# Wheeled reception humanoid

**Who it is for**
- Offices, banks and airports want a greeter that walk-in visitors notice and dare to use.
- Our first robots must soon stand in customers' lobbies. What we learn there will change the covers and the behaviour.

**What it does**
- Rolls up to a visitor, turns its head, blinks, speaks, shakes hands and points the way.
- Carries our 8 inch tablet: 210 x 142 x 7 mm, with an 18 mm barrel along its upper long edge that stands 11 mm behind the back. Its socket is in the lower edge, 40 mm off the middle.
- The touch area lies between 900 and 1,300 mm above the floor.

**Targets**
- 24 robots a year; a middle-priced product.
- At most 1,750 mm tall and, with the arms down, 700 mm across.
- At most 45 kg, so that two people can lift it.
- At least 0.4 m/s, and 5 hours on a charge.
- Head turns at least 50 degrees each way.
- Each arm rises from hanging to level in at most 3 s, with 0.2 kg in the hand.
- Indoor floors with sills of up to 10 mm and ramps of up to 1 in 12.

**Safety**
- A sideways pull of 100 N on a hanging hand must not tip it.
- An arm that a visitor forces gives way unharmed.
- It notices people and furniture ahead and behind, and stops short of a stair.
- A latching emergency stop, 800 to 1,200 mm above the floor, still works with any one switching contact stuck. The robot stays upright without power.
- It won't drive while it is charging.

**Service**
- A technician with hand tools reaches battery, fuses and electronics without taking off torso, arms or head.

## Design

**1. Turn the lobby into loads**

- The hand hangs 692 mm above the floor, so the 100 N pull is a tipping moment of 69 N m.
- I budget 35 kg. My tally of the pieces comes nearer to 39 kg, so I size the drives for 39 and check tipping at both.
- A 1 in 12 ramp takes 383 N / 12 = 32 N, about 40 N with rolling drag.
- A level arm takes 1.9 N m: 1.1 kg about 0.1 m out, and 0.2 kg at 0.425 m.

**2. Stand on six wheels, with the middle pair sprung**

A robot that balances on two wheels is slim, but it falls when the emergency stop cuts its motors. I put two 150 mm drive wheels under the body, 500 mm apart, with two swivel castors ahead and two behind.

A rigid drive axle fails at the first sill: with the front castors on 10 mm, the frame lifts the drive wheels 10 x 239 / 430 = 5.6 mm off the floor. The foot of a ramp asks for 8.9 mm. So the axle hinges on two low pivots and lets the wheels fall 10 mm and rise 8 mm. Two springs, compressed 9 mm at 10.9 N/mm, press with 98 N each. With the axle's own weight that puts about 200 N on the wheels.

Separately sprung wheels would let the body lean from 183 N x 0.08 m = 15 N m, where the castors let go. I weld both swing arms to one 30 mm square tube, so the axle can't roll against the body. Leaning then starts at 15 + 200 x 0.25 = 65 N m.

**3. Let the tyres, not the motors, set the limit**

- Each gearmotor gives 0.19 N m x 50 x 0.75 = 7 N m. The ramp needs 1.5 N m a wheel, and a tyre slips at 4 to 5.
- 3,000 rpm through 50:1 turns the wheel once a second: 0.47 m/s.
- The robot's weight bypasses the gearhead. Each wheel runs on a steel axle in two 6004 bearings. With all 383 N on one wheel, the outer bearing takes 383 x 66 / 32 = 790 N, against a static rating of about 5 kN.
- The controller halts at 1.7 N m a wheel, a push of 45 N, except at a creep on known sills and ramps.

**4. Carry everything on a steel spine**

Load-bearing shells would need thick laminate and would have to be proved again after each change of looks. Instead a 40 x 40 x 2 mm steel mast stands on an 8 mm aluminium base plate and carries a folded steel shoulder beam. The covers carry only themselves and light fittings such as the tablet, so they can change freely.

The 100 N pull bends the beam's 76 mm wide uprights to 100 x 388 / 287 = 135 MPa; S235 yields at 235.

**5. Give each arm one axis that can slip**

Greeting and pointing need only a swing from the shoulder. An elbow servo of 150 g would add 0.3 N m and bring wires across the joint. The arms stay rigid and wireless, and swing 20 degrees back and 90 forward.

- The servo is rated at 3 N m, with a 5 N m peak, against the 1.9 needed.
- Three spring balls in a cup drive the shaft through grooves. They slip at 5.5 to 6.7 N m, which is 13 to 16 N at the hand. A friction clutch would drift with wear and grease.
- After a slip the arm sits 40 degrees on. An encoder on the arm's side of the balls tells the controller.
- The sideways pull loads the 16 x 2 mm aluminium arm tube to 39.1 N m / 275 mm³ = 142 MPa, and the 15 mm shaft to 42.5 N m / 331 mm³ = 128 MPa.
- The two 6802 bearings, 45 mm apart, take 42.5 / 0.045 = 940 N each. That is about what such thin bearings bear at rest.

**6. Turn the head beside its cables**

A servo straight under the head would block the cables. I set it 50 mm aside and drive a hollow shaft through two equal gears; a belt would load the servo's output even at rest. Four cables pass the 18 mm bore.

Swinging 1.6 kg up to 60 degrees a second in 0.2 s takes about 0.1 N m; the servo is rated at 1. Hard stops lie just past 60 degrees each way.

**7. Sense the floor and the visitor**

- Eight sensors under the base plate look out beneath the hem, at the floor 306 mm from the middle. I estimate about 85 mm of warning. Stopping takes 0.47² / (2 x 1.7) + 0.47 x 0.02 = 75 mm. Ten to spare is too little before a stair, so the controller holds it to 0.4 m/s: 0.4² / (2 x 1.7) + 0.4 x 0.02 = 55 mm.
- Backward the warning is about 69 mm, so reverse is held to 0.2 m/s.
- Three ultrasonic sensors look forward and one back.
- The tablet leans back 15 degrees. Its display spans 1,044 to 1,148 mm above the floor.
- The eyes blink with light, so nothing moves there.

**8. Cut the power twice**

A 24 V, 15 Ah battery lies low, ahead of the mast. A visitor at the screen can't reach a stop button on the back, so a second sits below the screen. Either one opens two relays in series, each through its own contact in both buttons, so with one contact stuck the other relay still opens. A third relay lays the motor rail on a brake resistor. Any one of them may weld and the rail is still cut. Tablet and computer stay on. The charger's plug bridges two poles, which tells the controller not to drive.

The front button stands on a raised pad of the waist, 90 mm ahead of the middle. Flush with the waist, its 42 mm body would end at 77 - 42 = 35 mm and catch on the mast's cap plate, which reaches 40, as the waist comes down. On the pad it ends at 48.

**9. Making 24 a year**

- **Skirt:** vacuum-formed ABS. Both halves have the same skin, so one form can serve both. The kick band is rolled from coloured ABS sheet.
- **Torso and head shells:** printed in resin and painted, with bonded brass bushes for the screws.
- **Small covers, arms and hands:** printed in nylon powder, with no tool to change when the looks do.
- **Plates, trays and metal brackets:** laser cut and, where needed, folded, with bend radii of one thickness.
- **Mast and axle frame:** sawn tube through laser-cut plates, welded. The pivot bushes' seats are reamed after welding.
- **Housings, shafts and gears:** milled, turned and hobbed, with both bearing seats of a shaft cut in one chucking.
- **Bought:** gearmotors, servos, wheels, castors, bearings, battery, computer, drivers and sensors.

**10. Assembly and service**

1. Fit sensors and pivot brackets under the base plate, then hang the finished axle and bolt on the castors.
2. Stand the mast on its levelling nuts; add battery and electronics tray.
3. Fit the front stop button and its lead in the waist, bond on the hip and lower both over the mast; bolt on beam, shoulders and neck.
4. Lay the harness. Ten cables climb inside the mast; the front stop button's comes back down into the waist.
5. Fit collar, chest, back, arms and head.
6. Close the skirt last.

Six seam screws and one connector free the rear skirt half. Two more screws and the sensors' plugs free the front.

**11. Check against the brief**

| Target | Verdict |
|---|---|
| Height | Met: 1,584 mm with the antenna |
| Width | Met: 602 mm |
| Mass | Met by estimate: 35 to 39 kg; to be weighed |
| Speed | Met: 0.4 m/s, as limited for stairs |
| 5 hours | To be tested: 80 % of 360 Wh at 55 W gives 5.2, without the brakes' draw |
| Head | Met: 60 degrees each way |
| Arm with 0.2 kg | Met by calculation: 2 s to level |
| Tablet height | Met: 1,044 to 1,148 mm |
| Sills and ramps | Missed: stopped on a ramp, it creeps; the climb is to be tested |
| 100 N on a hanging hand | To be tested: it tips at 73 N m at 35 kg and 82 at 39 kg, lean included, against 69; the shoulder bearings have little in hand, so their make must be rated above 940 N at rest |
| Forced arm | Missed: pulled forward when raised, it tips the robot before it gives way; the slip is to be tested |
| Obstacles and stairs | To be tested |
| Emergency stop | Heights met, 970 mm in front and 1,098 mm at the back; single-fault behaviour to be tested |
| Upright without power | Met: it stands on six wheels |
| No driving on charge | To be tested |
| Service access | Met for battery, fuses and the tray's electronics: eight screws free the skirt. Missed for the eye boards, which need the head off |
| Cost | Not costed |

Trade-offs, and what must still change:

- The same 100 N on a raised hand makes 112 N m and tips the robot, so this need is missed. Each hand must come off its tube at 30 N, which makes only 34: pulled forward, the robot tips at 383 x 0.43 - 89 x 1.1 = 67 at the latest. What has to be worked out is a wrist that lets go at 30 N in every direction and still bears a handshake.
- There is no holding brake: it creeps on a ramp when stopped, and raised arms sink without power. The gearmotors need power-off brakes that hold more than 32 x 0.075 / 2 = 1.2 N m a wheel, but slip before 2.3, so that a push on the screen still rolls the robot away. On the motor's shaft even 0.1 N m makes 0.1 x 50 = 5 N m at the wheel, which is too much. The brakes' torque and place have to be worked out, and their mean draw kept within 288 / 5 - 55 = 2.6 W.
- At a ramp's crest the drive wheels want to rise 8.9 mm and have 8.3, so a pair of castors unloads briefly. The buffers on the wheel housings must be 1 mm thinner, which gives 9.2.
- No ultrasonic sensor looks sideways, and there is no bumper. So the controller turns it only with both arms hanging, inside the hem's circle.
- A push of about 46 N on the screen starts to lean the robot back on its axle springs. It tips at 46 + 200 x 0.239 / 1.1 = 89 N at the latest, which a leaning visitor can reach. If it last rolled backward, its rear castors stand 48 mm further in, and it tips at 89 - 383 x 0.048 / 1.1 = 72 N. So at a standstill the controller caps the motors' hold, with the gearheads' friction, at 60 x 0.075 / 2 = 2.3 N m a wheel, and the robot rolls away at 60 N. This has still to be tried, with the castors both ways round and at 35 kg.
- To change the front stop button, the waist has to come off, and with it all that stands on it. The buyer has to say whether this button counts as electronics; if it does, it must be made to come out from the front. The eye boards sit between the head bracket and the face, so they come out only with the head off. They must be fixed so that they come out from behind, with just the head's back shell off.
- Five hours is short of a full working day.

To do next; both hold up the robot's release:

1. Work out, draw and try the hands and brakes, which the model below doesn't have yet.
2. Try the push on the screen.

design.py (build123d, millimetres) builds the pieces and their assembly, and ends with product, the parts list, where each made piece names the folder of its shop programs. Its other words: bodies: what moves as one, the first standing still; joins: how the copies of a body hold; joints: a tree, each at 0 in the pose drawn; stops: copies that meet at the end of a range; couples: gears, screws, belts and cables; rolls: how it runs on the floor; springs: their two ends; cables: drawn only; order: each copy with the way it comes from, and how far; show: about six seconds of the product at work; along: threaded on before the wire is fixed; yearly: how many are made in a year; spec: the ratings, loads, sizes and flows of such a product; drives: what moves each axis; tools: tool points with their payload. Part 1 of 4:

FILE: design.py
"""A wheeled reception humanoid: two drive wheels, two shoulders and a head that pans."""

import functools
import math

from build123d import *

# The robot faces -y

# Stock
THIN, SHEET, PLATE, THICK = 1.9, 3.04, 4.76, 6.35  # sheet and plate; a fold's inner radius is one thickness
WALL = 2.4  # printed covers
SEAM = 0.3  # gap between covers
CLEAR = {3: 3.4, 4: 4.5, 5: 5.5, 6: 6.6, 8: 9}  # clearance holes
COVER_HOLE, COVER_SINK, COVER_BOSS = 5, 10, 15  # for the M4 flange screws of printed covers
CLINCH = {3: (4.2, 6.3, 1.5), 4: (5.4, 7.9, 2)}  # self-clinching nuts: hole, body, height
INSERT = {3: (4, 4), 4: (5.6, 6)}  # heat-set inserts in nylon: hole, length
BUSH, BOND = (8, 6), 0.2  # M4 bushes that are bonded in resin with this play; they are wider than a cover's hole, so that the cover bears on them
DOWEL, DOWEL_OUT = (6, 14), 4  # ISO 2338, and how far it stands out of its housing
DOWEL_SEAT, DOWEL_HOLE, DOWEL_SLOT = 5.98, 6.2, 7.5  # reamed in the housing; a hole and a slot in the plate
TAP = {3: (0.5, 7), 4: (0.7, 10), 5: (0.8, 12), 6: (1, 14), 8: (1.25, 16), 10: (1.5, 20)}  # pitch, and the thread's length in a blind hole
PANEL_NUTS = {6: (8, 2), 12: (15, 3), 16: (19, 3), 20: (24, 4), 22: (27, 5)}  # across flats, height
END_PLAY = 0.3  # of the outer rings in a housing
SOCKET_DEPTH = 4  # for the plug of a unit's lead

HEM_R, HEM_Z, BAND_Z = 298, 25, 146  # it is upright behind the hem band, which is rolled from sheet
SKIRT = [(HEM_R, BAND_Z), (294, 205), (275, 300), (243, 400), (196, 500), (148, 595), (107.5, 686), (86, 738)]  # radius, height
SKIRT_WALL, SKIRT_TOP, SKIRT_LEAN = 2.8, SKIRT[-1][1], 22  # the lean is at its top
BAND_WALL, BAND_GLUE, WAVE, WAVES = 3, 0.1, 26, 8  # the raised hem band and its wavy edge
SONARS = [(0, 278), (-22.5, 230), (22.5, 230)]  # angle from the front, height
SONAR_D, SONAR_DEPTH, REAR_SONAR = 19, 18, (180, 294)  # the rear one is in the service door
BRACKET_ANGLES = [19, 78, 102, 161, 210, 258, 282, 330]  # from the left side, clear of wheels, castors and drop sensors
BRACKET_R, BRACKET_W, BRACKET_H, BRACKET_LEG = 262, 36, 35, 4
JAW, JAW_PLAY = 5, 0.8  # each bracket forks over the base plate's rim
STRIP_W, STRIP_H, STRIP_Z, STRIP_RIB = 44, 290, 375, (6, 12)  # behind the seams; rib: width, depth
LAP_W, LAP_T, LOWER_LAP, UPPER_LAP = 30, 3, (HEM_Z, 225), (525, 708)  # back the rest of the seams
SEAM_SCREW_Y, SEAM_SCREW_Z = 13, (250, 375, 500)  # hold the rear half
DOOR_W, DOOR_H, DOOR_Z, DOOR_R, DOOR_DEPTH = 150, 120, 264, 14, 18  # service door
DOOR_SCREWS = [(x, y) for x in (-62, 62) for y in (-47, 47)]
PANEL_W, PANEL_H, PANEL_Y, PANEL_Z, PANEL_T = 80, 44, -22, 4, 3  # its flat recess, above the door's seat
SWITCH_X, SOCKET_X = -18, 18
SWITCH_D, SOCKET_D, FUSE_D, STOP_D = 20, 16, 12, 22  # panel threads
SWITCH_BODY, SOCKET_BODY, FUSE_BODY, STOP_BODY = 30, 20, 34, 42

# Torso: height, half width, half depth, fullness (2 is an ellipse)
TORSO = [(680, 113.5, 113.5, 2), (710, 100.7, 100.7, 2), (740, 89.5, 89.5, 2), (770, 81, 81, 2), (800, 75, 75, 2), (830, 70.5, 70.5, 2), (860, 68, 68, 2),
         (890, 69, 67.5, 2), (920, 74, 69, 2), (950, 84, 73, 2.1), (980, 97, 79, 2.2), (1010, 113, 86, 2.3), (1040, 130, 92, 2.4), (1070, 144, 97, 2.4),
         (1100, 154, 100, 2.4), (1130, 159, 99.5, 2.4), (1160, 159, 96, 2.4), (1185, 151, 91, 2.4), (1208, 137, 84, 2.4)]
SCALLOP_Z, SCALLOP_R = 686, 129  # the lower edge, which dips into the skirt
SKIRT_GAP, HIP_LIP, LIP_PLAY = 2, 10, 2  # the skirt ends this far short of that edge, over a lip of the hip
HIP_TOP, HIP_LAP, WAIST_TOP, BEAM_Z, FLOOR_T = 860, 8, 1046, 1052, 3  # the torso is printed in parts: the hip is bonded to the waist, and the chest is screwed on
CHEST_SPLIT, CHEST_ROOF = 8, 1160
NECKLINE = [(0, 1171), (30, 1175), (80, 1190), (136, 1209)]  # x, z of the front rim
DISH = [(1186, 112, 66), (1209, 134, 80)]  # the hollow inside the rim: height, half width, half depth
COLLAR_Z, COLLAR_PLAY, COLLAR_SIZE, COLLAR_LEGS = 1164, 1, (140, 88, 53), [(-56, 0), (56, 0)]
COLLAR_MAGNETS, MAGNET = [(x, -11) for x, _ in COLLAR_LEGS], (8, 3)
SOCKET_FACE, SOCKET_R, SOCKET_ROOM, SOCKET_BLEND = 165, 52.5, 42, 8
CHEST_SCREWS = [(s * x, z) for s in (1, -1) for x, z in ((146, 1176), (130, 1067))]
WAIST_SCREWS = [(x, y) for x in (-56, 56) for y in (-34, 34)]
LUG_Y, LUG_SCREWS = 80, [(-55, 1060), (55, 1060)]  # hold the chest on the waist
HATCH_W, HATCH_H, HATCH_Z, HATCH_R, HATCH_SEAT = 130, 80, 1108, 10, 83  # back hatch
HATCH_SCREWS = [(0, 30), (-54, -29), (54, -29)]
STOP_DROP, STOP_SEAT = 10, (9, 13)  # the rear stop button: below the hatch's centre; its panel above the hatch's seat
FRONT_STOP, FRONT_STOP_PAD = (-90, 970), (48, 42)  # the front one, in the waist: its panel's face and height; outside and inside of the raised pad, which keeps it clear of the mast's cap

# Screen
TABLET_W, TABLET_H, TABLET_T, BARREL_D, TABLET_TILT = 210, 142, 7, 18, 15
DISPLAY_W, DISPLAY_H, DISPLAY_DROP = 172, 108, 9
TABLET_GRILLE, TABLET_SOCKET, TABLET_SOCKET_AT = (200, 3), (8, 3.2), 40  # a socket lies this far off the middle of its left and of its lower edge
TABLET_Y, TABLET_Z = -130, 1103  # the middle of its back
PAD, PAD_Y, PAD_INSIDE, SCREEN_PITCH = 98, -102, -88, 75  # VESA 75
SCREEN_LEAD, SCREEN_LEAD_D = (62, 1080), 13  # passes a USB plug

# Arms, about the shoulder's centre with x outward
SHOULDER_Z, ARM_X, ARM_D = 1117, 193, 52
SHOULDER_RANGE, STOP_MARGIN = (-20, 90), 3
CAP_FACE, CAP_CENTRE, CAP_LENGTH, CAP_R, CAP_SEAM = -26, -19, 55, 53, 26.5
ELBOW_TOP, WRIST = -189, -352
FOREARM = [(27.5, ELBOW_TOP), (32.5, -207), (28.5, -226), (28.5, -260), (26.5, -310), (23.5, WRIST)]  # radius, height
WRIST_GAP, WRIST_PIN, WRIST_PIN_HOLE = 3, -368, 4.1
HAND = [(-355, 0, 0, 23, 23), (-370, 0, 0, 21.5, 22.5), (-384, 0, 0, 18, 22), (-397, 0, 0, 16, 25), (-411, -1, 0, 15.5, 29), (-425, -4, 1, 13, 31),
        (-440, -7.5, 2, 11, 29), (-454, -11, 2, 9, 25), (-465, -14, 2, 7.5, 19), (-472, -15.5, 2, 5.5, 12), (-475, -16, 2, 2.5, 5)]  # z, x, y, half sizes
THUMB_ROOT, THUMB_TIP, THUMB_R, THUMB_BLEND = (0, -8, -392), (-16, -30, -412), (13, 9.5), 8
TUBE_D, TUBE_WALL, TUBE_TOP, TUBE_END, TUBE_SCREW = 16, 2, -11, -380, -23
HUB, HUB_DROP, CAP_SCREWS = 32, 34, [(-11, -11), (11, -11)]

# Head, about its centre
HEAD_Z, HEAD_R, HEAD_FLAT, HEAD_SPLIT, PAN = 1365, 134, 124, 55, 60
EAR_D, EAR_RISE, EAR_SEAT = 92, 4, 2
CROWN_TILT, CROWN_SIZE, CROWN_RISE, CROWN_LAP = 19, (52, 87), 5, 9
CROWN_PAD, CROWN_SEAT = 128, 139
CAMERA_Y, CAMERA_SIZE, CAMERA_D, CAMERA_STEM = 20, (50, 22, 18), 12, 19
ANTENNA_AT, ANTENNA_D, ANTENNA_H, ANTENNA_STEM = (-20, -2), 6, 80, 17
EYE_AT, EYE_SIZE = (50, 21), (25.5, 32)  # the socket's rim
IRIS_AT, IRIS_SIZE, PUPIL_SIZE = (46, 11), (16, 19.5), (10, 13)
LENS_Y, LENS_T, PUPIL_T, LENS_LAP = -98, 3, 1.5, 2
LENS_LIP = 1.5  # the straight throat of the funnel, which the lens lies against
MOUTH_Z, MOUTH_BACK = -54, -104
MOUTH = [(0, 9), (10, 9.5), (19, 10.5), (24, 6), (21, -3), (12, -10), (0, -12.5)]  # half of the smile
MOUTH_SLOT, MOUTH_SLOT_Z = (36, 4.5), -49  # along the top of the smile; the voice comes through it
SPEAKER_Y, SPEAKER_Z, SPEAKER_D, SPEAKER_PITCH, SPEAKER_DEPTH = -97, -46, 40, 50, 17  # behind the mouth
SPEAKER_EAR, SPEAKER_RIM, BAFFLE_T = 2, 4, 5
SPEAKER_SCREWS = [(s * SPEAKER_PITCH / 2, 0) for s in (1, -1)]
NECK_D, SLEEVE_BOTTOM, SLEEVE_SCREW = 69, 1203, 28
HEAD_SCREWS = [(x, z) for x in (-78, 78) for z in (-78, 78)]
BRACKET_Z, BRACKET_Y = 1270, -72  # the head bracket's underside and front
FACE_SCREWS = [(s * x, z) for s in (1, -1) for x, z in ((56, -44), (16, 56))]
EYE_BOARD, EYE_BOARD_DROP, EYE_STANDOFF, BOARD_T = (44, 60), 8, 12, 1.6
EYE_BOARD_HOLES = [(-17.5, -25.5), (17.5, 25.5)]
HEAD_PLUG_Z, HEAD_PLUG_D, HEAD_PLUG_BODY, PLUG_L = 20, 12, 20, 38  # one connector for eyes, loudspeaker and camera
HEAD_HUB_D, HEAD_HUB_H, HEAD_HUB_BORE, HEAD_HUB_PCD, HEAD_SET_Z = 48, 26, 22, 39, (7, 16)

# Base
# The drive wheels stand under the mast on one sprung axle, which rises and falls but can't roll; two swivel castors stand ahead of it and two behind
WHEEL_D, WHEEL_W, TRACK, AXLE_Z = 150, 40, 500, 75
BASE_D, BASE_T, BASE_Z = 560, 7.94, 130
BASE_TOP = BASE_Z + BASE_T
WHEEL_NOTCH = (226, 132)  # in the base plate: from the middle, length
GEAR_X, GEAR_FACE, GEAR_PCD, GEAR_PILOT, GEAR_L, GEAR_SHAFT = 172, 80, 94, 36, 52, 10  # 80 mm gearhead
MOTOR_BOX = 14  # the motor's socket, behind the gearhead
BLOCK_L, BLOCK_LIP, BLOCK_R = 50, 6, 5
BLOCK_PITCH, BLOCK_DOWELS = 52, [(-30, 0), (30, 0)]
WHEEL_BEARING, WHEEL_BORE, WHEEL_KEY = (20, 27, 42, 12), 15, (5, 28)  # 6004: bore, inner ring, outside, width
WHEEL_SEAT = TRACK / 2 - WHEEL_W / 2 - GEAR_X
AXLE_START, AXLE_SOCKET, MOTOR_KEY = 3, 32, (4, 6.8, 15)  # key: width, reach from the axis, length
AXLE_END = WHEEL_SEAT + WHEEL_W - 1
CASTOR_H, CASTOR_D, CASTOR_TRAIL, CASTOR_PLATE, CASTOR_PITCH, CASTOR_T = 100, 75, 24, 60, 45, 3
CASTOR_X, CASTOR_Y = 80, 215  # as far out as they can swivel inside the skirt
DROP_ANGLES = [0, 42, -42, 68, -68, 120, -120, 180]  # from the front
DROP_R, DROP_Z, DROP_TILT, DROP_D, DROP_BODY = 236.5, 100, 35, 12, 30  # each sensor looks out under the hem, at the floor 306 from the middle
HOLDER_W, HOLDER_T, HOLDER_TAB, HOLDER_SPAN = 26, 4, 12, (247, 269)
HOLDER_SCREW, HOLDER_PEG, PEG_HOLE, DROP_LEAD_R, DROP_LEAD_HOLE = (261, 6), (261, -7), 5, 214, 22
PIVOT_Y, PIVOT_Z, SWING = -150, 34, (-3.8, 3.2)  # so low that the wheels' push hardly changes their load; they fall 10 and rise 8
PIVOT_D, PIVOT_THREAD, PIVOT_BUSH, PIVOT_PLAY = 10, (8, 13), (12, 9, 18, 1), 0.3  # ISO 7379; the bush: outside, length, flange, its thickness
PIVOT_FOOT, PIVOT_W, PIVOT_END, PIVOT_BOLT, PIVOT_SLIDE = 182, 44, 13, (196, 13), 1
SWING_X = GEAR_X + BLOCK_L
SWING_OUTLINE = [(38, 27), (38, 111), (-36, 111), (-80, 73), (-163, 44), (-163, 21), (-80, 27)]  # y, z
CROSS, CROSS_WALL, CROSS_R, CROSS_Y, CROSS_Z, CROSS_ACCESS = 30, 1.5, 3, -60, 50, 12  # the tube between the swing arms
SPRING_X, SPRING_D, SPRING_WIRE, SPRING_COILS, SPRING_FREE = 150, 24, 3, 8, 68
SPRING_SEAT = [(26, 0, 3), (17, 3, 20)]
TRAVEL_POST, TRAVEL_THREAD, TRAVEL_SLOT, BUFFER = (14, 40), 10, (30, 16), (28, 6)  # the axle's stops: a post through the base plate, with a rubber ring at each end
BATTERY, BATTERY_Y, STRAP_W, STRAP_SCREW = (200, 110, 110), -125, 40, 115
BATTERY_SOCKET, POLE = (70, 8, 18), 3.6  # from the middle, standing out, below the top; each pole from the socket's middle
FUSE_AT = (BATTERY_SOCKET[0] + POLE, -33)  # in the tray, right behind the battery's plus poles
CRADLE_L, CRADLE_H, BATTERY_PLAY, PAD_T, PAD_GAP = 260, 25, 1, 8, 5.4
TRAY_W, TRAY_SPAN, POST_D, POST_L = 340, (-142, 185), 12, 140
TRAY_Z = BASE_TOP + POST_L
TRAY_TOP = TRAY_Z + THIN
POSTS = [(x, y) for x in (-145, 145) for y in (-122, 165)]
LEAD_HOLE, MOTOR_LEAD_HOLE = (105, 95), (GEAR_X - GEAR_L - MOTOR_BOX, 125)  # in the tray, and in the base plate
DOOR_PLUG_AT, DOOR_PLUG_D, DOOR_PLUG_BODY = (118, 148), 20, 26  # one connector for all that the service door carries
COMPUTER, COMPUTER_AT = (100, 76, 36), (0, -94)
DRIVER, DRIVER_AT = (60, 90, 28), (125, 8)
CONVERTER, CONVERTER_AT = (50, 60, 22), (103, -92)
COMPUTER_SOCKETS = (16, 20)  # pitch, height
TERMINALS = (18, 8, 12)  # plug-in terminal blocks
DRIVER_TERMINALS, CONVERTER_TERMINALS = (20, 13), 15
EAR = 7  # from a unit's side to its screw
CONTROL_BOARD, CONTROL_Y, CONTROL_STANDOFF = (176, 130), 115, 10
CONTROL_HOLES = [(x, y) for x in (-83, 27, 83) for y in (-60, 60)]
PLUGS = {"supply": (52, 42), "logic": (58, 14), "left drive": (-42, 54), "right drive": (-57, 54), "servo supply": (-72, 54), "stop": (9, 11), "front stop": (20, 11),
         "right signals": (-81, 8), "left signals": (81, -26), "computer": (-40, -8), "servo rail": (-80, -22), "eyes": (-12, -57), "door": (6, -57),
         "right shoulder": (-68, -57), "neck": (-50, -57), "left shoulder": (-32, -57), "right sonar": (-66, 17), "middle sonar": (-55, 17), "left sonar": (-44, 17),
         **{f"drop {k + 1}": (38 + 11 * (k // 2), -58 + 13 * (k % 2)) for k in range(len(DROP_ANGLES))}}

# Frame
MAST, MAST_WALL, MAST_R, MAST_LEAD_Z, LEAD_D = 40, 2, 4, 348, 25
FOOT, FOOT_BOLTS = (140, 130), [(x, y) for x in (-55, 55) for y in (-50, 50)]
FOOT_LIFT, LEVEL_NUT, MAST_PLAY = 10, 6.8, 0.3  # the foot stands on four nuts, which set the mast's lean, and its height by 3 each way
GUSSET = (42, 95)
CAP_PLATE, CAP_PLATE_SCREWS = 80, [(x, y) for x in (-30, 30) for y in (-30, 30)]
MAST_Z = BASE_TOP + FOOT_LIFT
FOOT_TOP = MAST_Z + THICK
MAST_L = BEAM_Z - MAST_Z
UPRIGHT_X, UPRIGHT_R, BEAM_W = 121, 38, 98
BEAM_TOP = BEAM_Z + PLATE

# Shoulder drive, along its axis from the upright's outer face
ARM_BEARING, ARM_KEY = (15, 17.9, 24, 5), (5, 28)  # 6802
HOUSING_FLANGE, HOUSING_D, HOUSING_L, HOUSING_PCD, HOUSING_HOLE, BEARING_SPAN = (74, 10), 34, 52, 58, 21.5, 50
HUB_FACE = ARM_X - HUB / 2 - UPRIGHT_X
SHAFT_END = HUB_FACE + HUB - 1
DETENT_D, DETENT_PLAY, DETENT_SPAN, DETENT_Z, DETENTS = 42, 0.15, (-22, -6), -18, (90, 210, 330)
GROOVES, GROOVE_W, GROOVE_PCD = 9, 5, 44
PLUNGER, PLUNGER_BALL, PLUNGER_GAP = (10, 23), 6, 0.5  # GN 615.3: thread, length; from its body to the shaft's head
ENCODER_Z, ENCODER_D, ENCODER_L, ENCODER_RING = 20, 8, 10, (22.5, 4)  # reads a ring magnet on the arm's side of the detent
STOP_R, STOP_HEAD = 16, 8.5  # an M5 cap screw's head is the stop
CUP_D, CUP_SPAN, CUP_FLOOR, HORN_D, HORN_PCD, HORN_PILOT = 68, (-31, -11), 4, 23, 17, 10
ARM_SERVO = dict(size=(65, 30, 48), offset=17.5, ears=(90, 6, 6), holes=(80, 17))  # 60 kg cm size; ears: length, depth below the top, thickness
SERVO_FLOAT = 1  # each way on its stand
HORN_H = 6
STAND_X = UPRIGHT_X + CUP_SPAN[0] - HORN_H - ARM_SERVO["ears"][1] - ARM_SERVO["ears"][2]
STAND_SPAN, STAND_FOOT, STAND_FLANGE = (-BEAM_W / 2, 66), 101, 46
STAND_SCREWS, DECK_SCREWS = [(90, -41), (90, 41)], [(56, -30), (56, 30)]

# Neck drive
DECK_Z, DECK_SPAN = 1152, (-42, 68)
DECK_TOP = DECK_Z + SHEET
NECK_BEARING, NECK_TUBE, NECK_PLAY, NECK_BORE = (25, 28.8, 37, 7), 28, 0.04, 18  # 6805
CIRCLIP = (23.9, 1.2, 1.3)  # DIN 471: groove, thickness, the groove's width
NECK_FLANGE, NECK_HOUSING_D, NECK_HOUSING_L, NECK_PCD, NECK_HOLE, NECK_SPAN = (70, 8), 45, 40, 58, 33, 37
NECK_TOP = BRACKET_Z + SHEET + HEAD_HUB_BORE - DECK_Z
NECK_FLAT, NECK_FLATS = 1, [(7, 17), (NECK_TOP - 20, NECK_TOP - 2)]
NECK_SERVO = dict(size=(40, 20, 40), offset=10, ears=(54, 7.5, 5), holes=(48, 10))  # standard size
MODULE, TEETH, TOOTH_W, PRESSURE_ANGLE, BACKLASH = 1.25, 40, 8, 20, 0.05  # both spur gears; the backlash is off each
SPUR_CENTRES, SPUR_D, MESH_SLIDE = MODULE * TEETH, MODULE * (TEETH + 2), 0.75
HORN_Z = DECK_TOP + sum(NECK_SERVO["ears"][1:]) + HORN_H
SPUR_HUB_D, SPUR_HUB, SPUR_SET_Z = 46, (4.5, HORN_Z - DECK_Z), 12
NECK_STOP_R, NECK_STOP_HEAD = 18.5, 7  # an M4 cap screw's head is the stop

FROM_BASE = (Align.CENTER, Align.CENTER, Align.MIN)
BELOW = (Align.CENTER, Align.CENTER, Align.MAX)


def circle_of(d, angles=(45, 135, 225, 315)):
    return [(d / 2 * math.cos(math.radians(a)), d / 2 * math.sin(math.radians(a))) for a in angles]


def square_of(w, h=None):
    return [(x * w / 2, y * (h or w) / 2) for x in (-1, 1) for y in (-1, 1)]


def front(y):
    """A plane with x to the right and z up, which looks forward."""
    return Plane.XZ.offset(-y)


def back(y, z=0):
    """A plane with z up, which looks backward."""
    return Plane((0, y, z), (-1, 0, 0), (0, 1, 0))


def radial(angle, r, z):
    """A plane that looks outward from the z axis."""
    out = Vector(*circle_of(2, [angle])[0])
    return Plane(out * r + (0, 0, z), (0, 0, 1), out)


def half_section(points):
    """The sketch of a turned piece from its (radius, z) corners."""
    with BuildSketch(Plane.XZ) as section:
        with BuildLine():
            Polyline(*points, close=True)
        make_face()
    return section.sketch


def stepped(steps, inside=False, edge=0.4):
    """The (radius, z) corners of a row of (diameter, from, to) steps, with each outer corner chamfered."""
    points, out = [], -1 if inside else 1
    for k, (d, start, end) in enumerate(steps):
        for z, way, next_to in ((start, 1, k - 1), (end, -1, k + 1)):
            sharp = not 0 <= next_to < len(steps) or (d - steps[next_to][0]) * out > 0
            points += [(d / 2 - out * edge, z), (d / 2, z + way * edge)][::way] if sharp else [(d / 2, z)]
    return points


def turned(outside, inside=(), edge=0.4):
    """The half section of a piece with these steps outside and, right through it, inside."""
    return half_section(stepped(outside, False, edge) + (stepped(inside, True, edge)[::-1] or [(0, outside[-1][2]), (0, outside[0][1])]))


def folded(plane, line, t):
    """The section of a folded sheet from the corners of its middle."""
    with BuildSketch(plane) as section:
        with BuildLine():
            FilletPolyline(*line, radius=1.5 * t)
        trace(line_width=t)
    return section.sketch


def both_sides(half):
    return [(-x, z) for x, z in reversed(half) if x] + half


def outline(points, r, plane=Plane.XY):
    with BuildSketch(plane) as shape:
        with BuildLine():
            Polyline(*points, close=True)
        make_face()
        fillet(shape.vertices(), r)
    return shape.sketch


def panel(plane, w, h, r, at=(0, 0)):
    with BuildSketch(plane) as shape:
        with Locations(at):
            RectangleRounded(w, h, r)
    return shape.sketch


def oval(plane, size, at=(0, 0), more=0):
    with BuildSketch(plane) as shape:
        with Locations(at):
            Ellipse(size[0] + more, size[1] + more)
    return shape.sketch


def discs(plane, points, d):
    with BuildSketch(plane) as shape:
        with Locations(*points):
            Circle(d / 2)
    return shape.sketch


def arc_slot(r, start, end, w):
    """A slot along an arc about the origin."""
    with BuildLine() as path:
        CenterArc((0, 0), r, start, end - start)
    with BuildSketch() as shape:
        SlotArc(path.wire(), w)
    return shape.sketch


def holes(plane, points, d, depth=500):
    """Holes from the plane down into the piece that is being built."""
    extrude(discs(plane, points, d), -depth, mode=Mode.SUBTRACT)


def drilled(plane, points, d, depth, thread=0, length=0):
    """Blind holes that end in a drill's point, tapped over a length."""
    steps = [(thread / 2, 0), (thread / 2, -length), (d / 2, -length)] if thread else [(d / 2, 0)]
    with BuildPart(mode=Mode.PRIVATE) as tool:
        revolve(half_section([(0, 0), *steps, (d / 2, -depth), (0, -depth - 0.3 * d)]))
    add([plane * Pos(*p) * tool.part for p in points], mode=Mode.SUBTRACT)


def tapped(plane, points, m, length=None):
    pitch, length = TAP[m][0], length or TAP[m][1]
    drilled(plane, points, m - pitch, length + 3 * pitch, m, length)


def keyway(z, w, length, floor):
    """An ISO 773 seat with round ends, along z and open toward +x."""
    with BuildSketch(Plane.YZ.offset(floor)) as slot:
        with Locations((0, z)):
            SlotOverall(length, w, rotation=90)
    extrude(slot.sketch, w, mode=Mode.SUBTRACT)


def insert_holes(plane, points, m):
    hole, length = INSERT[m]
    holes(plane, points, hole, length + 2)


def bush_holes(plane, points, depth=BUSH[1] + 2):
    holes(plane, points, BUSH[0] + BOND, depth)


def dowel_holes(plane, points):
    """The sketch of a hole and, along the line from it, a slot."""
    first, second = (Vector(p) for p in points)
    with BuildSketch(plane) as shape:
        with Locations(first):
            Circle(DOWEL_HOLE / 2)
        SlotCenterPoint(second, second + (second - first).normalized() * (DOWEL_SLOT - DOWEL_HOLE) / 2, DOWEL_HOLE)
    return shape.sketch


def ring(points):
    return Wire([Edge.make_spline([Vector(p) for p in points], periodic=True, parameters=list(range(len(points) + 1)))])


def ball(r):
    """A sphere with its seam at the back."""
    with BuildPart() as part:
        Sphere(r, rotation=(0, 0, 90))
    return part.part


# Skirt

@functools.cache
def skirt_line(out=0):
    """The skirt's meridian above the hem band in (radius, height), moved out along its normal, and run on past the top edge."""
    curve = Edge.make_spline([Vector(*p) for p in SKIRT], tangents=[(0, 1), *circle_of(2, [90 + SKIRT_LEAN])])
    spots = [(curve @ (k / 24), curve % (k / 24)) for k in range(25)]
    spots.append((spots[-1][0] + spots[-1][1] * 30, spots[-1][1]))
    return Edge.make_spline([p + Vector(t.Y, -t.X) * out for p, t in spots], tangents=[spots[0][1], spots[-1][1]])


def on_skirt(angle, z):
    """The plane that touches the skirt at that angle from the front and height."""
    curve, low, high = skirt_line(), 0, 1
    for _ in range(30):
        low, high = (middle, high) if (curve @ (middle := (low + high) / 2)).Y < z else (low, middle)
    p, t = curve @ low, curve % low
    return Plane(Rot(0, 0, angle) * Plane((0, -p.X, z), (1, 0, 0), (0, -t.Y, -t.X)).location)


@functools.cache
def bell(out=0):
    """The solid inside the skirt's skin, or inside a surface that far out of it."""
    curve = skirt_line(out)
    a, b = curve @ 0, curve @ 1
    with BuildPart() as part:
        with BuildSketch(Plane.XZ):
            with BuildLine():
                add(curve)
                Polyline(b, (0, b.Y), (0, HEM_Z - 30), (a.X, HEM_Z - 30), a)
            make_face()
        revolve()
    return part.part


DOOR_SEAT = on_skirt(180, DOOR_Z).offset(-DOOR_DEPTH)


def door_prism(more):
    with BuildPart() as part:
        extrude(panel(back(200, DOOR_Z), DOOR_W + 2 * more, DOOR_H + 2 * more, max(DOOR_R + more, 2)), 120)
    return part.part


def scallop(more=0):
    """The cylinder on which hip and skirt meet."""
    with BuildPart() as part:
        extrude(discs(front(0), [(0, SCALLOP_Z + SCALLOP_R)], 2 * (SCALLOP_R + more)), 200, both=True)
    return part.part


def beside_seam(angle, way):
    """The planes of the screws along the seam at that angle, on one side of it."""
    return [on_skirt(angle + way * math.degrees(SEAM_SCREW_Y / on_skirt(90, z).origin.X), z) for z in SEAM_SCREW_Z]


SEAM_SCREWS, SEAM_SINK = beside_seam(90, 1) + beside_seam(270, -1), 9


def skirt_half(side):
    """The front (-1) or rear (1) half as it is formed and trimmed."""
    with BuildPart() as part:
        add(bell())
        add(bell(-SKIRT_WALL), mode=Mode.SUBTRACT)
        with Locations((0, side * (200 + SEAM / 2), HEM_Z)):
            Box(800, 400, SKIRT_TOP - HEM_Z, align=FROM_BASE, mode=Mode.INTERSECT)
        add(scallop(SKIRT_GAP), mode=Mode.SUBTRACT)
    return part.part


def make_skirt_front():
    with BuildPart() as part:
        add(skirt_half(-1))
        for angle, z in SONARS:
            holes(on_skirt(angle, z).offset(5), [(0, 0)], SONAR_D, 15)
    return part.part


def make_skirt_rear():
    r, head = CLEAR[4] / 2, SEAM_SINK / 2
    with BuildPart() as sink:
        revolve(half_section([(0, 1), (head + 1, 1), (r, r - head), (r, -6), (0, -6)]))
    with BuildPart() as part:
        add(skirt_half(1))
        add(door_prism(SEAM), mode=Mode.SUBTRACT)
        add([plane * sink.part.transform_geometry(Matrix()) for plane in SEAM_SCREWS], mode=Mode.SUBTRACT)
    return part.part


BAND_R = HEM_R + BAND_GLUE


def band_edge(angle):
    """The height of the hem band at that angle from the front."""
    return BAND_Z + WAVE * math.cos(math.radians(angle * WAVES))


def make_hem_band():
    """The raised kick band of one skirt half, in tough self-coloured sheet. It is bonded on flush with the hem, and ends at the side seams."""
    edge = [(math.radians(a), band_edge(a)) for a in range(-96, 97, 3)]
    rims = [Edge.make_spline([Vector(r * math.sin(a), -r * math.cos(a), z) for a, z in edge]) for r in (BAND_R - 10, BAND_R + 10)]
    with BuildPart() as part:
        with BuildSketch(Plane.XY.offset(HEM_Z)):
            Circle(BAND_R + BAND_WALL)
            Circle(BAND_R, mode=Mode.SUBTRACT)
            with Locations((0, -SEAM / 2)):
                Rectangle(800, 400, align=(Align.CENTER, Align.MAX), mode=Mode.INTERSECT)
        extrude(amount=BAND_Z + WAVE)
        add(Solid.extrude(Face.make_surface_from_curves(*rims), (0, 0, 100)), mode=Mode.SUBTRACT)
    return part.part


def make_skirt_bracket():
    """Bonded inside the skirt with its leg flush with the hem, which sets its height and backs the hem against kicks. Its fork slides over the
    base plate's rim. The front half is screwed down by the two next to its seams."""
    root, top, under, leg = BASE_D / 2 + JAW_PLAY, BASE_TOP, BASE_Z - JAW_PLAY, HEM_R - SKIRT_WALL - BRACKET_LEG
    fork = [(BRACKET_R - 9, top + JAW), (BRACKET_R - 9, top + 1.5), (BRACKET_R - 6, top), (root, top), (root, under), (root - 7, under), (root - 10, under - 1.5), (root - 10, under - JAW)]
    wall = [(leg, under - 3 * JAW), (leg, HEM_Z), (320, HEM_Z), (320, top + BRACKET_H), (leg, top + BRACKET_H), (root + 5, top + JAW)]
    with BuildPart() as part:
        extrude(outline(fork + wall, 0.8, Plane.XZ), BRACKET_W / 2, both=True)
        add(Rot(0, 0, 90) * bell(-SKIRT_WALL), mode=Mode.INTERSECT)
        holes(Plane.XY.offset(top + JAW), [(BRACKET_R, 0)], COVER_HOLE, JAW)
    return part.part


def seam_backing(width, depth, low, high):
    """A strip that lies inside the skirt, astride its left seam."""
    with BuildPart() as part:
        add(Rot(0, 0, 90) * bell(-SKIRT_WALL))
        add(Rot(0, 0, 90) * bell(-SKIRT_WALL - depth), mode=Mode.SUBTRACT)
        with Locations((200, 0, low)):
            Box(400, width, high - low, align=FROM_BASE, mode=Mode.INTERSECT)
    return part.part


def make_lower_seam_lap():
    return seam_backing(LAP_W, LAP_T, *LOWER_LAP)


def make_upper_seam_lap():
    return seam_backing(LAP_W, LAP_T, *UPPER_LAP)


def make_seam_strip():
    """Bonded to the front half of the skirt; the rear half is screwed to it. It has bosses on both sides, so that it serves either seam."""
    bosses = [plane.offset(-SKIRT_WALL) for way in (1, -1) for plane in beside_seam(90, way)]
    with BuildPart() as part:
        for width, depth in ((STRIP_W, WALL), STRIP_RIB):
            add(seam_backing(width, depth, STRIP_Z - STRIP_H / 2, STRIP_Z + STRIP_H / 2))
        for plane in bosses:
            extrude(discs(plane.offset(-1), [(0, 0)], 12), -INSERT[4][1] - 2)
            holes(plane.offset(1), [(0, 0)], INSERT[4][0], 12)
    return part.part


def make_door_frame():
    with BuildPart() as ledge:
        add(door_prism(SEAM))
        split(bisect_by=DOOR_SEAT)
    with BuildPart() as part:
        add(door_prism(10))
        add(bell(-SKIRT_WALL), mode=Mode.INTERSECT)
        split(bisect_by=DOOR_SEAT.offset(-8))
        add(ledge.part, mode=Mode.SUBTRACT)
        x, y = DOOR_SCREWS[-1]
        for w, h in ((2 * x + 12, 2 * y - 18), (2 * x - 18, 2 * y + 10)):
            extrude(panel(DOOR_SEAT, w, h, 3), -10, mode=Mode.SUBTRACT)
        holes(DOOR_SEAT, DOOR_SCREWS, INSERT[4][0], 10)
    return part.part


def make_service_door():
    with BuildPart() as room:
        add(bell(-SKIRT_WALL))
        extrude(discs(DOOR_SEAT, DOOR_SCREWS, COVER_BOSS), 30, mode=Mode.SUBTRACT)
        extrude(panel(DOOR_SEAT.offset(PANEL_Z), PANEL_W + 2 * WALL, PANEL_H + 2 * WALL, 8, (0, PANEL_Y)), 30, mode=Mode.SUBTRACT)
    with BuildPart() as part:
        add(door_prism(0))
        add(bell(), mode=Mode.INTERSECT)
        add(room.part, mode=Mode.SUBTRACT)
        extrude(panel(DOOR_SEAT.offset(PANEL_Z + PANEL_T), PANEL_W, PANEL_H, 6, (0, PANEL_Y)), 30, mode=Mode.SUBTRACT)
        extrude(discs(DOOR_SEAT.offset(4), DOOR_SCREWS, COVER_SINK), 30, mode=Mode.SUBTRACT)
        holes(DOOR_SEAT.offset(5), DOOR_SCREWS, COVER_HOLE, 6)
        for x, d in ((SWITCH_X, SWITCH_D), (SOCKET_X, SOCKET_D)):
            holes(DOOR_SEAT.offset(10), [(x, PANEL_Y)], d + 0.5, 10)
        holes(on_skirt(*REAR_SONAR).offset(5), [(0, 0)], SONAR_D, 15)
    return part.part


# Torso

@functools.cache
def torso(wall=0):
    """The torso's skin as a solid, or the room that a wall leaves in it."""
    sections, turns = [], [math.radians(90 + 11.25 * k) for k in range(32)]
    for k, (z, a, b, n) in enumerate(TORSO):
        low, high = TORSO[max(k - 1, 0)], TORSO[min(k + 1, len(TORSO) - 1)]
        a, b = (v - wall * math.hypot(1, (high[i] - low[i]) / (high[0] - low[0])) for i, v in ((1, a), (2, b)))
        reach = [(abs(math.cos(t)) ** n + abs(math.sin(t)) ** n) ** (-1 / n) for t in turns]
        sections.append(ring([(a * r * math.cos(t), b * r * math.sin(t), z) for r, t in zip(reach, turns)]))
    return Solid.make_loft(sections)


def make_hip():
    """Its spigot is bonded into the waist, and its lip steadies the top of the skirt from inside."""
    r, lip, bridge = TORSO[6][1] - WALL - 2 * SEAM, -SKIRT_WALL - LIP_PLAY, scallop(-6)
    with BuildPart() as rim:
        add(bell(lip))
        add(scallop(HIP_LIP), mode=Mode.INTERSECT)
        add(scallop(-3), mode=Mode.SUBTRACT)
    with BuildPart() as room:
        add(torso(WALL))
        add(bridge, mode=Mode.INTERSECT)
    with BuildPart() as part:
        add(torso())
        add(scallop(), mode=Mode.INTERSECT)
        split(bisect_by=Plane.XY.offset(HIP_TOP), keep=Keep.BOTTOM)
        add(room.part, mode=Mode.SUBTRACT)
        add(rim.part)
        add(bell(lip - WALL), mode=Mode.SUBTRACT)
        revolve(half_section([(r, HIP_TOP + HIP_LAP), (r - WALL, HIP_TOP + HIP_LAP), (r - WALL, HIP_TOP - 3), (r + 2, HIP_TOP - HIP_LAP), (r + 2, HIP_TOP), (r, HIP_TOP)]))
    return part.part


def make_waist():
    with BuildPart() as room:
        add(torso(WALL))
        split(bisect_by=Plane.XY.offset(WAIST_TOP - FLOOR_T), keep=Keep.BOTTOM)
        holes(Plane.XY.offset(BEAM_Z), WAIST_SCREWS, COVER_BOSS, 13)
    with BuildPart() as spigot:
        add(torso(WALL + SEAM))
        with Locations((0, 0, WAIST_TOP)):
            Box(400, 400, BEAM_Z - WAIST_TOP, align=FROM_BASE, mode=Mode.INTERSECT)
    with BuildPart() as part:
        add(torso())
        with Locations((0, 0, HIP_TOP)):
            Box(400, 400, WAIST_TOP - HIP_TOP, align=FROM_BASE, mode=Mode.INTERSECT)
        add(spigot.part)
        (y, z), (outside, inside) = FRONT_STOP, FRONT_STOP_PAD
        extrude(discs(front(y), [(0, z)], outside), -30)
        add(room.part, mode=Mode.SUBTRACT)
        extrude(discs(front(y + STOP_SEAT[1] - STOP_SEAT[0]), [(0, z)], inside), -30, mode=Mode.SUBTRACT)
        holes(front(y), [(0, z)], STOP_D + 0.5, 10)
        # openings for the mast's cap plate and for the nuts under the beam
        top = Plane.XY.offset(BEAM_Z)
        extrude(panel(top, CAP_PLATE + 4, CAP_PLATE + 4, 6), -15, mode=Mode.SUBTRACT)
        for side in (1, -1):
            extrude(panel(top, 34, BEAM_W - 2, 8, (side * (STAND_SCREWS[0][0] - 5), 0)), -10, mode=Mode.SUBTRACT)
            extrude(panel(top, 90, 22, 8, (0, side * 62)), -10, mode=Mode.SUBTRACT)
        bush_holes(top, WAIST_SCREWS)
        for x, z in LUG_SCREWS:
            extrude(panel(back(LUG_Y), 14, 19, 3, (x, z - 2.5)), -12)
        bush_holes(back(LUG_Y), LUG_SCREWS)
    return part.part


@functools.cache
def dome(inset=0):
    """The collar's half ellipsoid."""
    a, b, c = (v - inset for v in COLLAR_SIZE)
    rises = [math.radians(d) for d in range(-12, 85, 8)]
    turns = [math.radians(90 + 15 * k) for k in range(24)]
    with BuildPart() as part:
        add(Solid.make_loft([ring([(a * math.cos(r) * math.cos(t), b * math.cos(r) * math.sin(t), COLLAR_Z + c * math.sin(r)) for t in turns]) for r in rises]))
        split(bisect_by=Plane.XY.offset(COLLAR_Z - abs(inset)))
    return part.part


def make_collar():
    """Stands on the steel neck deck on two legs, each with a peg and a magnet; its edge lies under the rim of the chest halves."""
    deck = Plane.XY.offset(DECK_TOP)
    with BuildSketch(deck) as legs:
        for peg, magnet in zip(COLLAR_LEGS, COLLAR_MAGNETS):
            SlotCenterPoint((Vector(peg) + Vector(magnet)) / 2, magnet, 12)
    with BuildPart() as room:
        add(dome(WALL))
        extrude(legs.sketch, 80, mode=Mode.SUBTRACT)
    with BuildPart() as part:
        add(dome())
        add(room.part, mode=Mode.SUBTRACT)
        extrude(legs.sketch, COLLAR_Z - DECK_TOP)
        holes(deck.offset(MAGNET[1]), COLLAR_MAGNETS, MAGNET[0] + SEAM, MAGNET[1])
        extrude(discs(deck, COLLAR_LEGS, 5), -2.5)
        holes(Plane.XY.offset(COLLAR_Z + 60), [(0, 0)], NECK_D + 2)
    return part.part


HATCH = back(HATCH_SEAT, HATCH_Z)
SCREEN_HOLES = [(x, TABLET_Z + z) for x, z in square_of(SCREEN_PITCH)]


@functools.cache
def chest():
    with BuildPart() as sockets:
        with BuildSketch(Plane.XY.offset(SHOULDER_Z)) as flare:
            with BuildLine():
                ThreePointArc((115, 62), (142, 55), (SOCKET_FACE, SOCKET_R))
                Polyline((SOCKET_FACE, SOCKET_R), (SOCKET_FACE, 0), (115, 0), (115, 62))
            make_face()
            fillet(flare.vertices().group_by(Axis.X)[-1].sort_by(Axis.Y)[-1], 2)
        revolve(axis=Axis((0, 0, SHOULDER_Z), (1, 0, 0)))
        mirror(about=Plane.YZ)
    with BuildPart() as room:
        add(torso(WALL))
        split(bisect_by=Plane.XY.offset(CHEST_ROOF), keep=Keep.BOTTOM)
        extrude(discs(Plane.YZ, [(0, SHOULDER_Z)], 2 * SOCKET_ROOM), SOCKET_FACE - 3, both=True)
        # bosses for the back half, the waist's lugs, the screen and the hatch
        extrude(discs(back(LUG_Y), LUG_SCREWS, COVER_BOSS), 30, mode=Mode.SUBTRACT)
        for x, z in CHEST_SCREWS[1::2]:
            extrude(panel(front(0), 28, COVER_BOSS, 7, (x + math.copysign(7, x), z)), 100, both=True, mode=Mode.SUBTRACT)
        extrude(discs(front(PAD_INSIDE), SCREEN_HOLES, 12), 20, mode=Mode.SUBTRACT)
        for x, z in HATCH_SCREWS:
            w, h, at = (28, 16, (x + math.copysign(6, x), z)) if x else (16, 28, (0, z + 6))
            extrude(panel(HATCH.offset(-8), w, h, 4, at), 40, mode=Mode.SUBTRACT)
    with BuildPart() as part:
        add(torso())
        add(sockets.part)
        fillet([e for e in part.edges().filter_by(GeomType.BSPLINE) if abs((e @ 0.5).X) > 110 and abs((e @ 0.5).Z - SHOULDER_Z) < 70], SOCKET_BLEND)
        split(bisect_by=Plane.XY.offset(WAIST_TOP))
        extrude(panel(front(PAD_Y), PAD, PAD, 8, (0, TABLET_Z)), -18)
        add(room.part, mode=Mode.SUBTRACT)
        holes(Plane.YZ.offset(200), [(0, SHOULDER_Z)], HOUSING_D + 4)
        # the rim, with the seat of the collar under it
        add(dome(-COLLAR_PLAY), mode=Mode.SUBTRACT)
        extrude(oval(Plane.XY.offset(COLLAR_Z + 1), COLLAR_SIZE, more=-8), -8, mode=Mode.SUBTRACT)
        loft([oval(Plane.XY.offset(z), size) for z, *size in DISH], mode=Mode.SUBTRACT)
    return part.part


def make_chest_front():
    with BuildPart() as part:
        add(chest())
        split(bisect_by=front(CHEST_SPLIT))
        with BuildSketch(front(CHEST_SPLIT + 1)):
            with BuildLine():
                rim = Spline(*both_sides(NECKLINE))
                Line(rim @ 1, rim @ 0)
            make_face()
        extrude(amount=150, mode=Mode.SUBTRACT)
        bush_holes(back(CHEST_SPLIT), CHEST_SCREWS)
        holes(front(PAD_Y), SCREEN_HOLES, CLEAR[4], 20)
        holes(front(PAD_Y), [SCREEN_LEAD], SCREEN_LEAD_D, 20)
    return part.part


def make_chest_back():
    with BuildPart() as part:
        add(chest())
        split(bisect_by=back(CHEST_SPLIT))
        for y, screws in ((CHEST_SPLIT, CHEST_SCREWS), (LUG_Y, LUG_SCREWS)):
            extrude(discs(back(y + 4), screws, COVER_SINK), 100, mode=Mode.SUBTRACT)
            holes(back(y + 5), screws, COVER_HOLE, 6)
        extrude(panel(HATCH, HATCH_W + 2 * SEAM, HATCH_H + 2 * SEAM, HATCH_R), 30, mode=Mode.SUBTRACT)
        bush_holes(HATCH, HATCH_SCREWS, 9)
    return part.part


def make_back_hatch():
    button = [(0, -STOP_DROP)]
    with BuildPart() as room:
        add(torso(WALL))
        extrude(discs(HATCH, HATCH_SCREWS, COVER_BOSS), 30, mode=Mode.SUBTRACT)
        extrude(discs(HATCH.offset(STOP_SEAT[0]), button, 42), 30, mode=Mode.SUBTRACT)
    with BuildPart() as part:
        extrude(panel(HATCH, HATCH_W, HATCH_H, HATCH_R), 30)
        add(torso(), mode=Mode.INTERSECT)
        add(room.part, mode=Mode.SUBTRACT)
        extrude(discs(HATCH.offset(4), HATCH_SCREWS, COVER_SINK), 30, mode=Mode.SUBTRACT)
        holes(HATCH.offset(5), HATCH_SCREWS, COVER_HOLE, 6)
        extrude(discs(HATCH.offset(STOP_SEAT[1]), button, 34), 30, mode=Mode.SUBTRACT)
        holes(HATCH.offset(20), button, STOP_D + 0.5, 20)
    return part.part


# Screen

SCREEN = Plane(Pos(0, TABLET_Y, TABLET_Z) * Rot(90 - TABLET_TILT, 0, 0))


def make_screen_mount():
    """A wedge with a ledge; the tablet stands on the ledge and is bonded to the plate with tape, whose thickness is left out"""
    low, high = -TABLET_H / 2, TABLET_H / 2 - BARREL_D - 2
    with BuildPart() as part:
        extrude(panel(front(PAD_Y), PAD, PAD, 8, (0, TABLET_Z)), 60)
        extrude(panel(front(PAD_Y), PAD - 2 * WALL, PAD - 2 * WALL, 6, (0, TABLET_Z)), 60, mode=Mode.SUBTRACT)
        extrude(discs(front(PAD_Y), SCREEN_HOLES, 20), 60)
        split(bisect_by=SCREEN, keep=Keep.BOTTOM)
        extrude(panel(SCREEN, 150, high - low + 2, 3, (0, (high + low) / 2 - 1)), -3)
        extrude(panel(SCREEN, 68, 2, 0.5, (0, low - 1)), TABLET_T)
        extrude(panel(SCREEN, 56, 56, 10), -4, mode=Mode.SUBTRACT)
        insert_holes(back(PAD_Y), SCREEN_HOLES, 4)
    return part.part


def make_tablet():
    y, z = (TABLET_H - BARREL_D) / 2, TABLET_T - BARREL_D / 2
    with BuildPart() as part:
        extrude(panel(Plane.XY, TABLET_W, TABLET_H - BARREL_D / 2, 4, (0, -BARREL_D / 4)), TABLET_T - 0.5)
        extrude(discs(Plane.YZ, [(y, z)], BARREL_D), TABLET_W / 2, both=True)
        extrude(panel(Plane.XY.offset(TABLET_T), DISPLAY_W + 2, DISPLAY_H + 2, 2, (0, -DISPLAY_DROP)), -1, mode=Mode.SUBTRACT)
        # the kickstand's hinge and the swivel camera in the barrel
        for x in (-70, 72, 89):
            with BuildSketch(Plane.YZ.offset(x)):
                with Locations((y, z)):
                    Circle(BARREL_D / 2 + 0.2)
                    Circle(BARREL_D / 2 - 0.4, mode=Mode.SUBTRACT)
            extrude(amount=0.8, mode=Mode.SUBTRACT)
        holes(Plane.XY.offset(TABLET_T), [(81, y)], 6, 1.2)
        # the grille along the barrel, and the sockets in two edges
        extrude(panel(Plane.XY.offset(TABLET_T), *TABLET_GRILLE, 1, (0, y - BARREL_D / 2 - TABLET_GRILLE[1])), -1, mode=Mode.SUBTRACT)
        for edge in (Plane.YZ.offset(TABLET_W / 2), Plane.XZ.offset(TABLET_H / 2)):
            extrude(panel(edge, *TABLET_SOCKET, 1, (TABLET_SOCKET_AT, TABLET_T / 2)), -SOCKET_DEPTH, mode=Mode.SUBTRACT)
    return part.part


def make_display():
    with BuildPart() as part:
        extrude(panel(Plane.XY.offset(TABLET_T - 1), DISPLAY_W, DISPLAY_H, 1, (0, -DISPLAY_DROP)), 0.5)
    return part.part


# Arms

def cap_section(inset, start, end):
    """The part of the shoulder cap's half section between two values of x."""
    with BuildSketch() as section:
        with Locations((CAP_CENTRE, 0)):
            Ellipse(CAP_LENGTH - inset, CAP_R - inset)
        with Locations((start, 0)):
            Rectangle(end - start, CAP_R + 5, align=Align.MIN, mode=Mode.INTERSECT)
    return section.sketch


def make_shoulder_cap():
    with BuildPart() as part:
        revolve(cap_section(0, CAP_FACE, CAP_SEAM), Axis.X)
        fillet(part.edges().filter_by(GeomType.CIRCLE).sort_by(Axis.X)[0], 1.2)
        revolve(cap_section(WALL, CAP_FACE - 1, HUB / 2), Axis.X, mode=Mode.SUBTRACT)
        face = Plane.YZ.offset(CAP_SEAM)
        holes(face, [(0, 0)], 52, CAP_SEAM - HUB / 2 - 3)
        holes(face, [(0, 0)], 21, 15)
        holes(face, CAP_SCREWS, CLEAR[4], 15)
        holes(Plane.XY, [(0, 0)], TUBE_D + 1)
    return part.part


MAGNET_X = HUB / 2 + 1.6 + 2.75 + 0.05  # just over the head of the shaft's end screw


def make_cap_cover():
    """Its magnet holds on the steel screw in the end of the shaft."""
    with BuildPart() as part:
        revolve(cap_section(0, CAP_SEAM, CAP_SEAM + 20), Axis.X)
        fillet(part.edges().filter_by(GeomType.CIRCLE).sort_by(SortBy.RADIUS)[-1], 0.5)
        face = Plane.YZ.offset(CAP_SEAM)
        extrude(discs(face, [(0, 0)], 52 - 2 * SEAM), -4)
        chamfer(part.edges().filter_by(GeomType.CIRCLE).sort_by(Axis.X)[0], 0.5)
        holes(face.offset(1), [(0, 0)], 47, 6)
        extrude(discs(face.offset(1), [(0, 0)], 13), MAGNET_X - CAP_SEAM - 1)
        holes(Plane.YZ.offset(MAGNET_X + MAGNET[1]), [(0, 0)], MAGNET[0] + SEAM, MAGNET[1])
    return part.part


def tube_ribs(top, bottom, r):
    """A sleeve on the arm tube, and three ribs from it to the wall."""
    with BuildPart() as part:
        with BuildSketch(Plane.XY.offset(top)):
            Circle(TUBE_D / 2 + 1.6)
            with PolarLocations(r / 2, 3):
                Rectangle(r, 1.6)
        extrude(amount=bottom - top)
    return part.part


def make_upper_arm():
    r, end = ARM_D / 2, ELBOW_TOP - 12
    with BuildPart() as part:
        revolve(half_section([(r - WALL, 0), (r, 0), (r, ELBOW_TOP), (r - 1.2, ELBOW_TOP), (r - 1.2, end + 0.6), (r - 1.8, end), (r - WALL - 1.2, end), (r - WALL - 1.2, ELBOW_TOP + 2), (r - WALL, ELBOW_TOP + 4)]))
        add(tube_ribs(-60, -80, r - 1))
        add(tube_ribs(end + 20, end, r - 2.5))
        revolve(cap_section(-0.1, CAP_FACE - 5, CAP_SEAM + 20), Axis.X, mode=Mode.SUBTRACT)
        holes(Plane.XY, [(0, 0)], TUBE_D + SEAM)
    return part.part

def make_forearm():
    bore = ARM_D / 2 - 1
    with BuildPart() as part:
        with BuildSketch(Plane.XZ):
            with BuildLine():
                ThreePointArc(*FOREARM[:3])
                Spline(*FOREARM[2:])
                Polyline(FOREARM[-1], (TUBE_D / 2 + SEAM / 2, WRIST), (TUBE_D / 2 + SEAM / 2, WRIST + 5), (FOREARM[-1][0] - WALL, WRIST + 5),
                         *[(r - WALL, z) for r, z in FOREARM[4:1:-1]], (FOREARM[1][0] - WALL - 1, FOREARM[1][1] - 4), (bore, ELBOW_TOP - 14), (bore, ELBOW_TOP), FOREARM[0])
            make_face()
        revolve()
        fillet(part.edges().filter_by(GeomType.CIRCLE).group_by(Axis.Z)[0].sort_by(SortBy.RADIUS)[-1], 1)
    return part.part


def make_left_hand():
    turns = [math.radians(90 + 22.5 * k) for k in range(16)]
    root, tip = Vector(THUMB_ROOT), Vector(THUMB_TIP)
    length = (tip - root).length
    with BuildPart() as thumb:
        with BuildSketch(Plane.XZ):
            with BuildLine():
                side = Line((THUMB_R[0], 0), (THUMB_R[1], length))
                TangentArc(side @ 1, (0, length + THUMB_R[1] * 0.87), tangent=side % 1)
                Polyline((0, length + THUMB_R[1] * 0.87), (0, 0), (THUMB_R[0], 0))
            make_face()
        revolve()
    with BuildPart() as part:
        add(Solid.make_loft([ring([(x + a * math.cos(t), y + b * math.sin(t), z) for t in turns]) for z, x, y, a, b in HAND]))
        add(Plane(root, z_dir=tip - root) * thumb.part)
        fillet(part.edges(Select.NEW), THUMB_BLEND)
        wrist = Plane.XY.offset(WRIST)
        extrude(discs(wrist, [(0, 0)], 36), -WRIST_GAP)
        holes(wrist, [(0, 0)], TUBE_D + SEAM, WRIST - TUBE_END + 1)
        holes(Plane.YZ.offset(18), [(0, WRIST_PIN)], 4 + SEAM)
    return part.part


def make_right_hand():
    with BuildPart() as part:
        add(mirror(make_left_hand(), Plane.XZ, mode=Mode.PRIVATE))
    return part.part


# Head

CROWN = Plane(Rot(CROWN_TILT, 0, 0))


def crown_outline(more=0, z=70, n=2.4):
    turns = [math.radians(90 + 15 * k) for k in range(24)]
    reach = [(abs(math.cos(t)) ** n + abs(math.sin(t)) ** n) ** (-1 / n) for t in turns]
    return CROWN * Face(ring([((CROWN_SIZE[0] + more) * r * math.cos(t), (CROWN_SIZE[1] + more) * r * math.sin(t), z) for r, t in zip(reach, turns)]))


def smile(y, size=1, drop=0):
    return Face(ring([(x * size, y, MOUTH_Z + z * size - drop) for x, z in both_sides(MOUTH)]))


def head_bosses(start, length):
    """The four bosses at the parting of the head, each run out to the wall."""
    with BuildPart() as part:
        with BuildSketch(back(start)):
            for x, z in HEAD_SCREWS:
                SlotCenterPoint((x * 1.12, z * 1.12), (x, z), COVER_BOSS)
        extrude(amount=length)
    return part.part


def make_face_shell():
    with BuildPart() as room:
        add(ball(HEAD_R - WALL))
        Box(2 * (HEAD_FLAT - EAR_SEAT - WALL), 400, 400, mode=Mode.INTERSECT)
        extrude(discs(front(BRACKET_Y), FACE_SCREWS, COVER_BOSS), 80, mode=Mode.SUBTRACT)
        add(head_bosses(HEAD_SPLIT - 12, 14), mode=Mode.SUBTRACT)
    with BuildPart() as part:
        add(ball(HEAD_R))
        Box(2 * HEAD_FLAT, 400, 400, mode=Mode.INTERSECT)
        fillet(part.faces().filter_by(GeomType.PLANE).edges(), 6)
        split(bisect_by=front(HEAD_SPLIT))
        add(room.part, mode=Mode.SUBTRACT)
        holes(Plane.XY, [(0, 0)], NECK_D + 4 * SEAM)
        extrude(crown_outline(-CROWN_LAP, 100), 50, mode=Mode.SUBTRACT)
        for side in (1, -1):
            holes(Plane((side * (HEAD_FLAT + 5), 0, 0), z_dir=(side, 0, 0)), [(0, 0)], EAR_D + 2 * SEAM, 5 + EAR_SEAT)
            extrude(oval(front(LENS_Y + 4), EYE_SIZE, (side * EYE_AT[0], EYE_AT[1]), SEAM), 50, mode=Mode.SUBTRACT)
        extrude(smile(MOUTH_BACK, 1.02), 40, dir=(0, -1, 0), mode=Mode.SUBTRACT)
        bush_holes(back(BRACKET_Y), FACE_SCREWS)
        bush_holes(back(HEAD_SPLIT), HEAD_SCREWS)
    return part.part


def make_head_back():
    inside = math.sqrt((HEAD_R - WALL) ** 2 - HEAD_SPLIT ** 2)
    with BuildPart() as room:
        add(Rot(90, 0, 0) * ball(HEAD_R - WALL))
        add(head_bosses(HEAD_SPLIT - 1, 50), mode=Mode.SUBTRACT)
    with BuildPart() as part:
        add(Rot(90, 0, 0) * ball(HEAD_R))
        split(bisect_by=back(HEAD_SPLIT))
        add(room.part, mode=Mode.SUBTRACT)
        # a lip between the bosses centres it in the face shell
        with BuildSketch(back(HEAD_SPLIT - 4)):
            Circle(inside - SEAM)
            Circle(inside - SEAM - WALL, mode=Mode.SUBTRACT)
            with PolarLocations(inside, 4, 45):
                Rectangle(30, 30, mode=Mode.SUBTRACT)
        extrude(amount=7.5)
        extrude(discs(back(HEAD_SPLIT + 4), HEAD_SCREWS, COVER_SINK), 60, mode=Mode.SUBTRACT)
        holes(back(HEAD_SPLIT + 5), HEAD_SCREWS, COVER_HOLE, 6)
    return part.part


def make_ear_cover():
    rim = EAR_SEAT + 0.5
    with BuildPart() as part:
        with BuildSketch(Plane.XZ):
            with BuildLine():
                TangentArc((0, EAR_SEAT + EAR_RISE), (EAR_D / 2, rim), tangent=(1, 0))
                Polyline((EAR_D / 2, rim), (EAR_D / 2, 0), (EAR_D / 2 - 10, 0), (EAR_D / 2 - 10, 1.2), (0, EAR_SEAT + EAR_RISE - WALL), (0, EAR_SEAT + EAR_RISE))
            make_face()
        revolve()
    return part.part


def make_crown():
    camera = [(0, CAMERA_Y)]
    with BuildPart() as part:
        extrude(crown_outline(), 80)
        add(Rot(90 + CROWN_TILT, 0, 0) * Rot(0, 0, 180) * ball(HEAD_R + CROWN_RISE), mode=Mode.INTERSECT)
        fillet(part.faces().filter_by(GeomType.SPHERE).edges(), 3)
        add(Rot(90 + CROWN_TILT, 0, 0) * Rot(0, 0, 180) * ball(HEAD_R), mode=Mode.SUBTRACT)
        # seats for the camera and the antenna, with flat faces for their nuts
        seat = Plane.XY.offset(CROWN_SEAT)
        for at, d, thread in ((camera, 22, CAMERA_D), ([ANTENNA_AT], 13, ANTENNA_D)):
            extrude(discs(seat, at, d), CROWN_PAD - CROWN_SEAT)
            holes(seat, at, thread + 0.5, 20)
    return part.part


def make_left_eye_socket():
    base = front(LENS_Y + LENS_T + 1)
    turns = [math.radians(22.5 * k - 90) for k in range(16)]
    rim = [(EYE_AT[0] + (EYE_SIZE[0] - 1.2) * math.cos(t), EYE_AT[1] + (EYE_SIZE[1] - 1.2) * math.sin(t)) for t in turns]
    funnel = [*(ring([(IRIS_AT[0] + IRIS_SIZE[0] * math.cos(t), y, IRIS_AT[1] + IRIS_SIZE[1] * math.sin(t)) for t in turns]) for y in (base.origin.Y, LENS_Y - LENS_LIP)),
              ring([(x, -math.sqrt((HEAD_R - 1) ** 2 - x * x - z * z), z) for x, z in rim]), ring([(x, -HEAD_R - 5, z) for x, z in rim])]
    with BuildPart() as flange:
        extrude(oval(base, EYE_SIZE, EYE_AT, 2.5), 50)
        add(ball(HEAD_R - WALL), mode=Mode.INTERSECT)
    with BuildPart() as part:
        extrude(oval(base, EYE_SIZE, EYE_AT), 50)
        add(ball(HEAD_R), mode=Mode.INTERSECT)
        add(flange.part)
        add(Solid.make_loft(funnel, ruled=True), mode=Mode.SUBTRACT)
        extrude(oval(base, IRIS_SIZE, IRIS_AT, LENS_LAP + SEAM), LENS_T + 1, mode=Mode.SUBTRACT)
    return part.part


def make_right_eye_socket():
    with BuildPart() as part:
        add(mirror(make_left_eye_socket(), Plane.YZ, mode=Mode.PRIVATE))
    return part.part
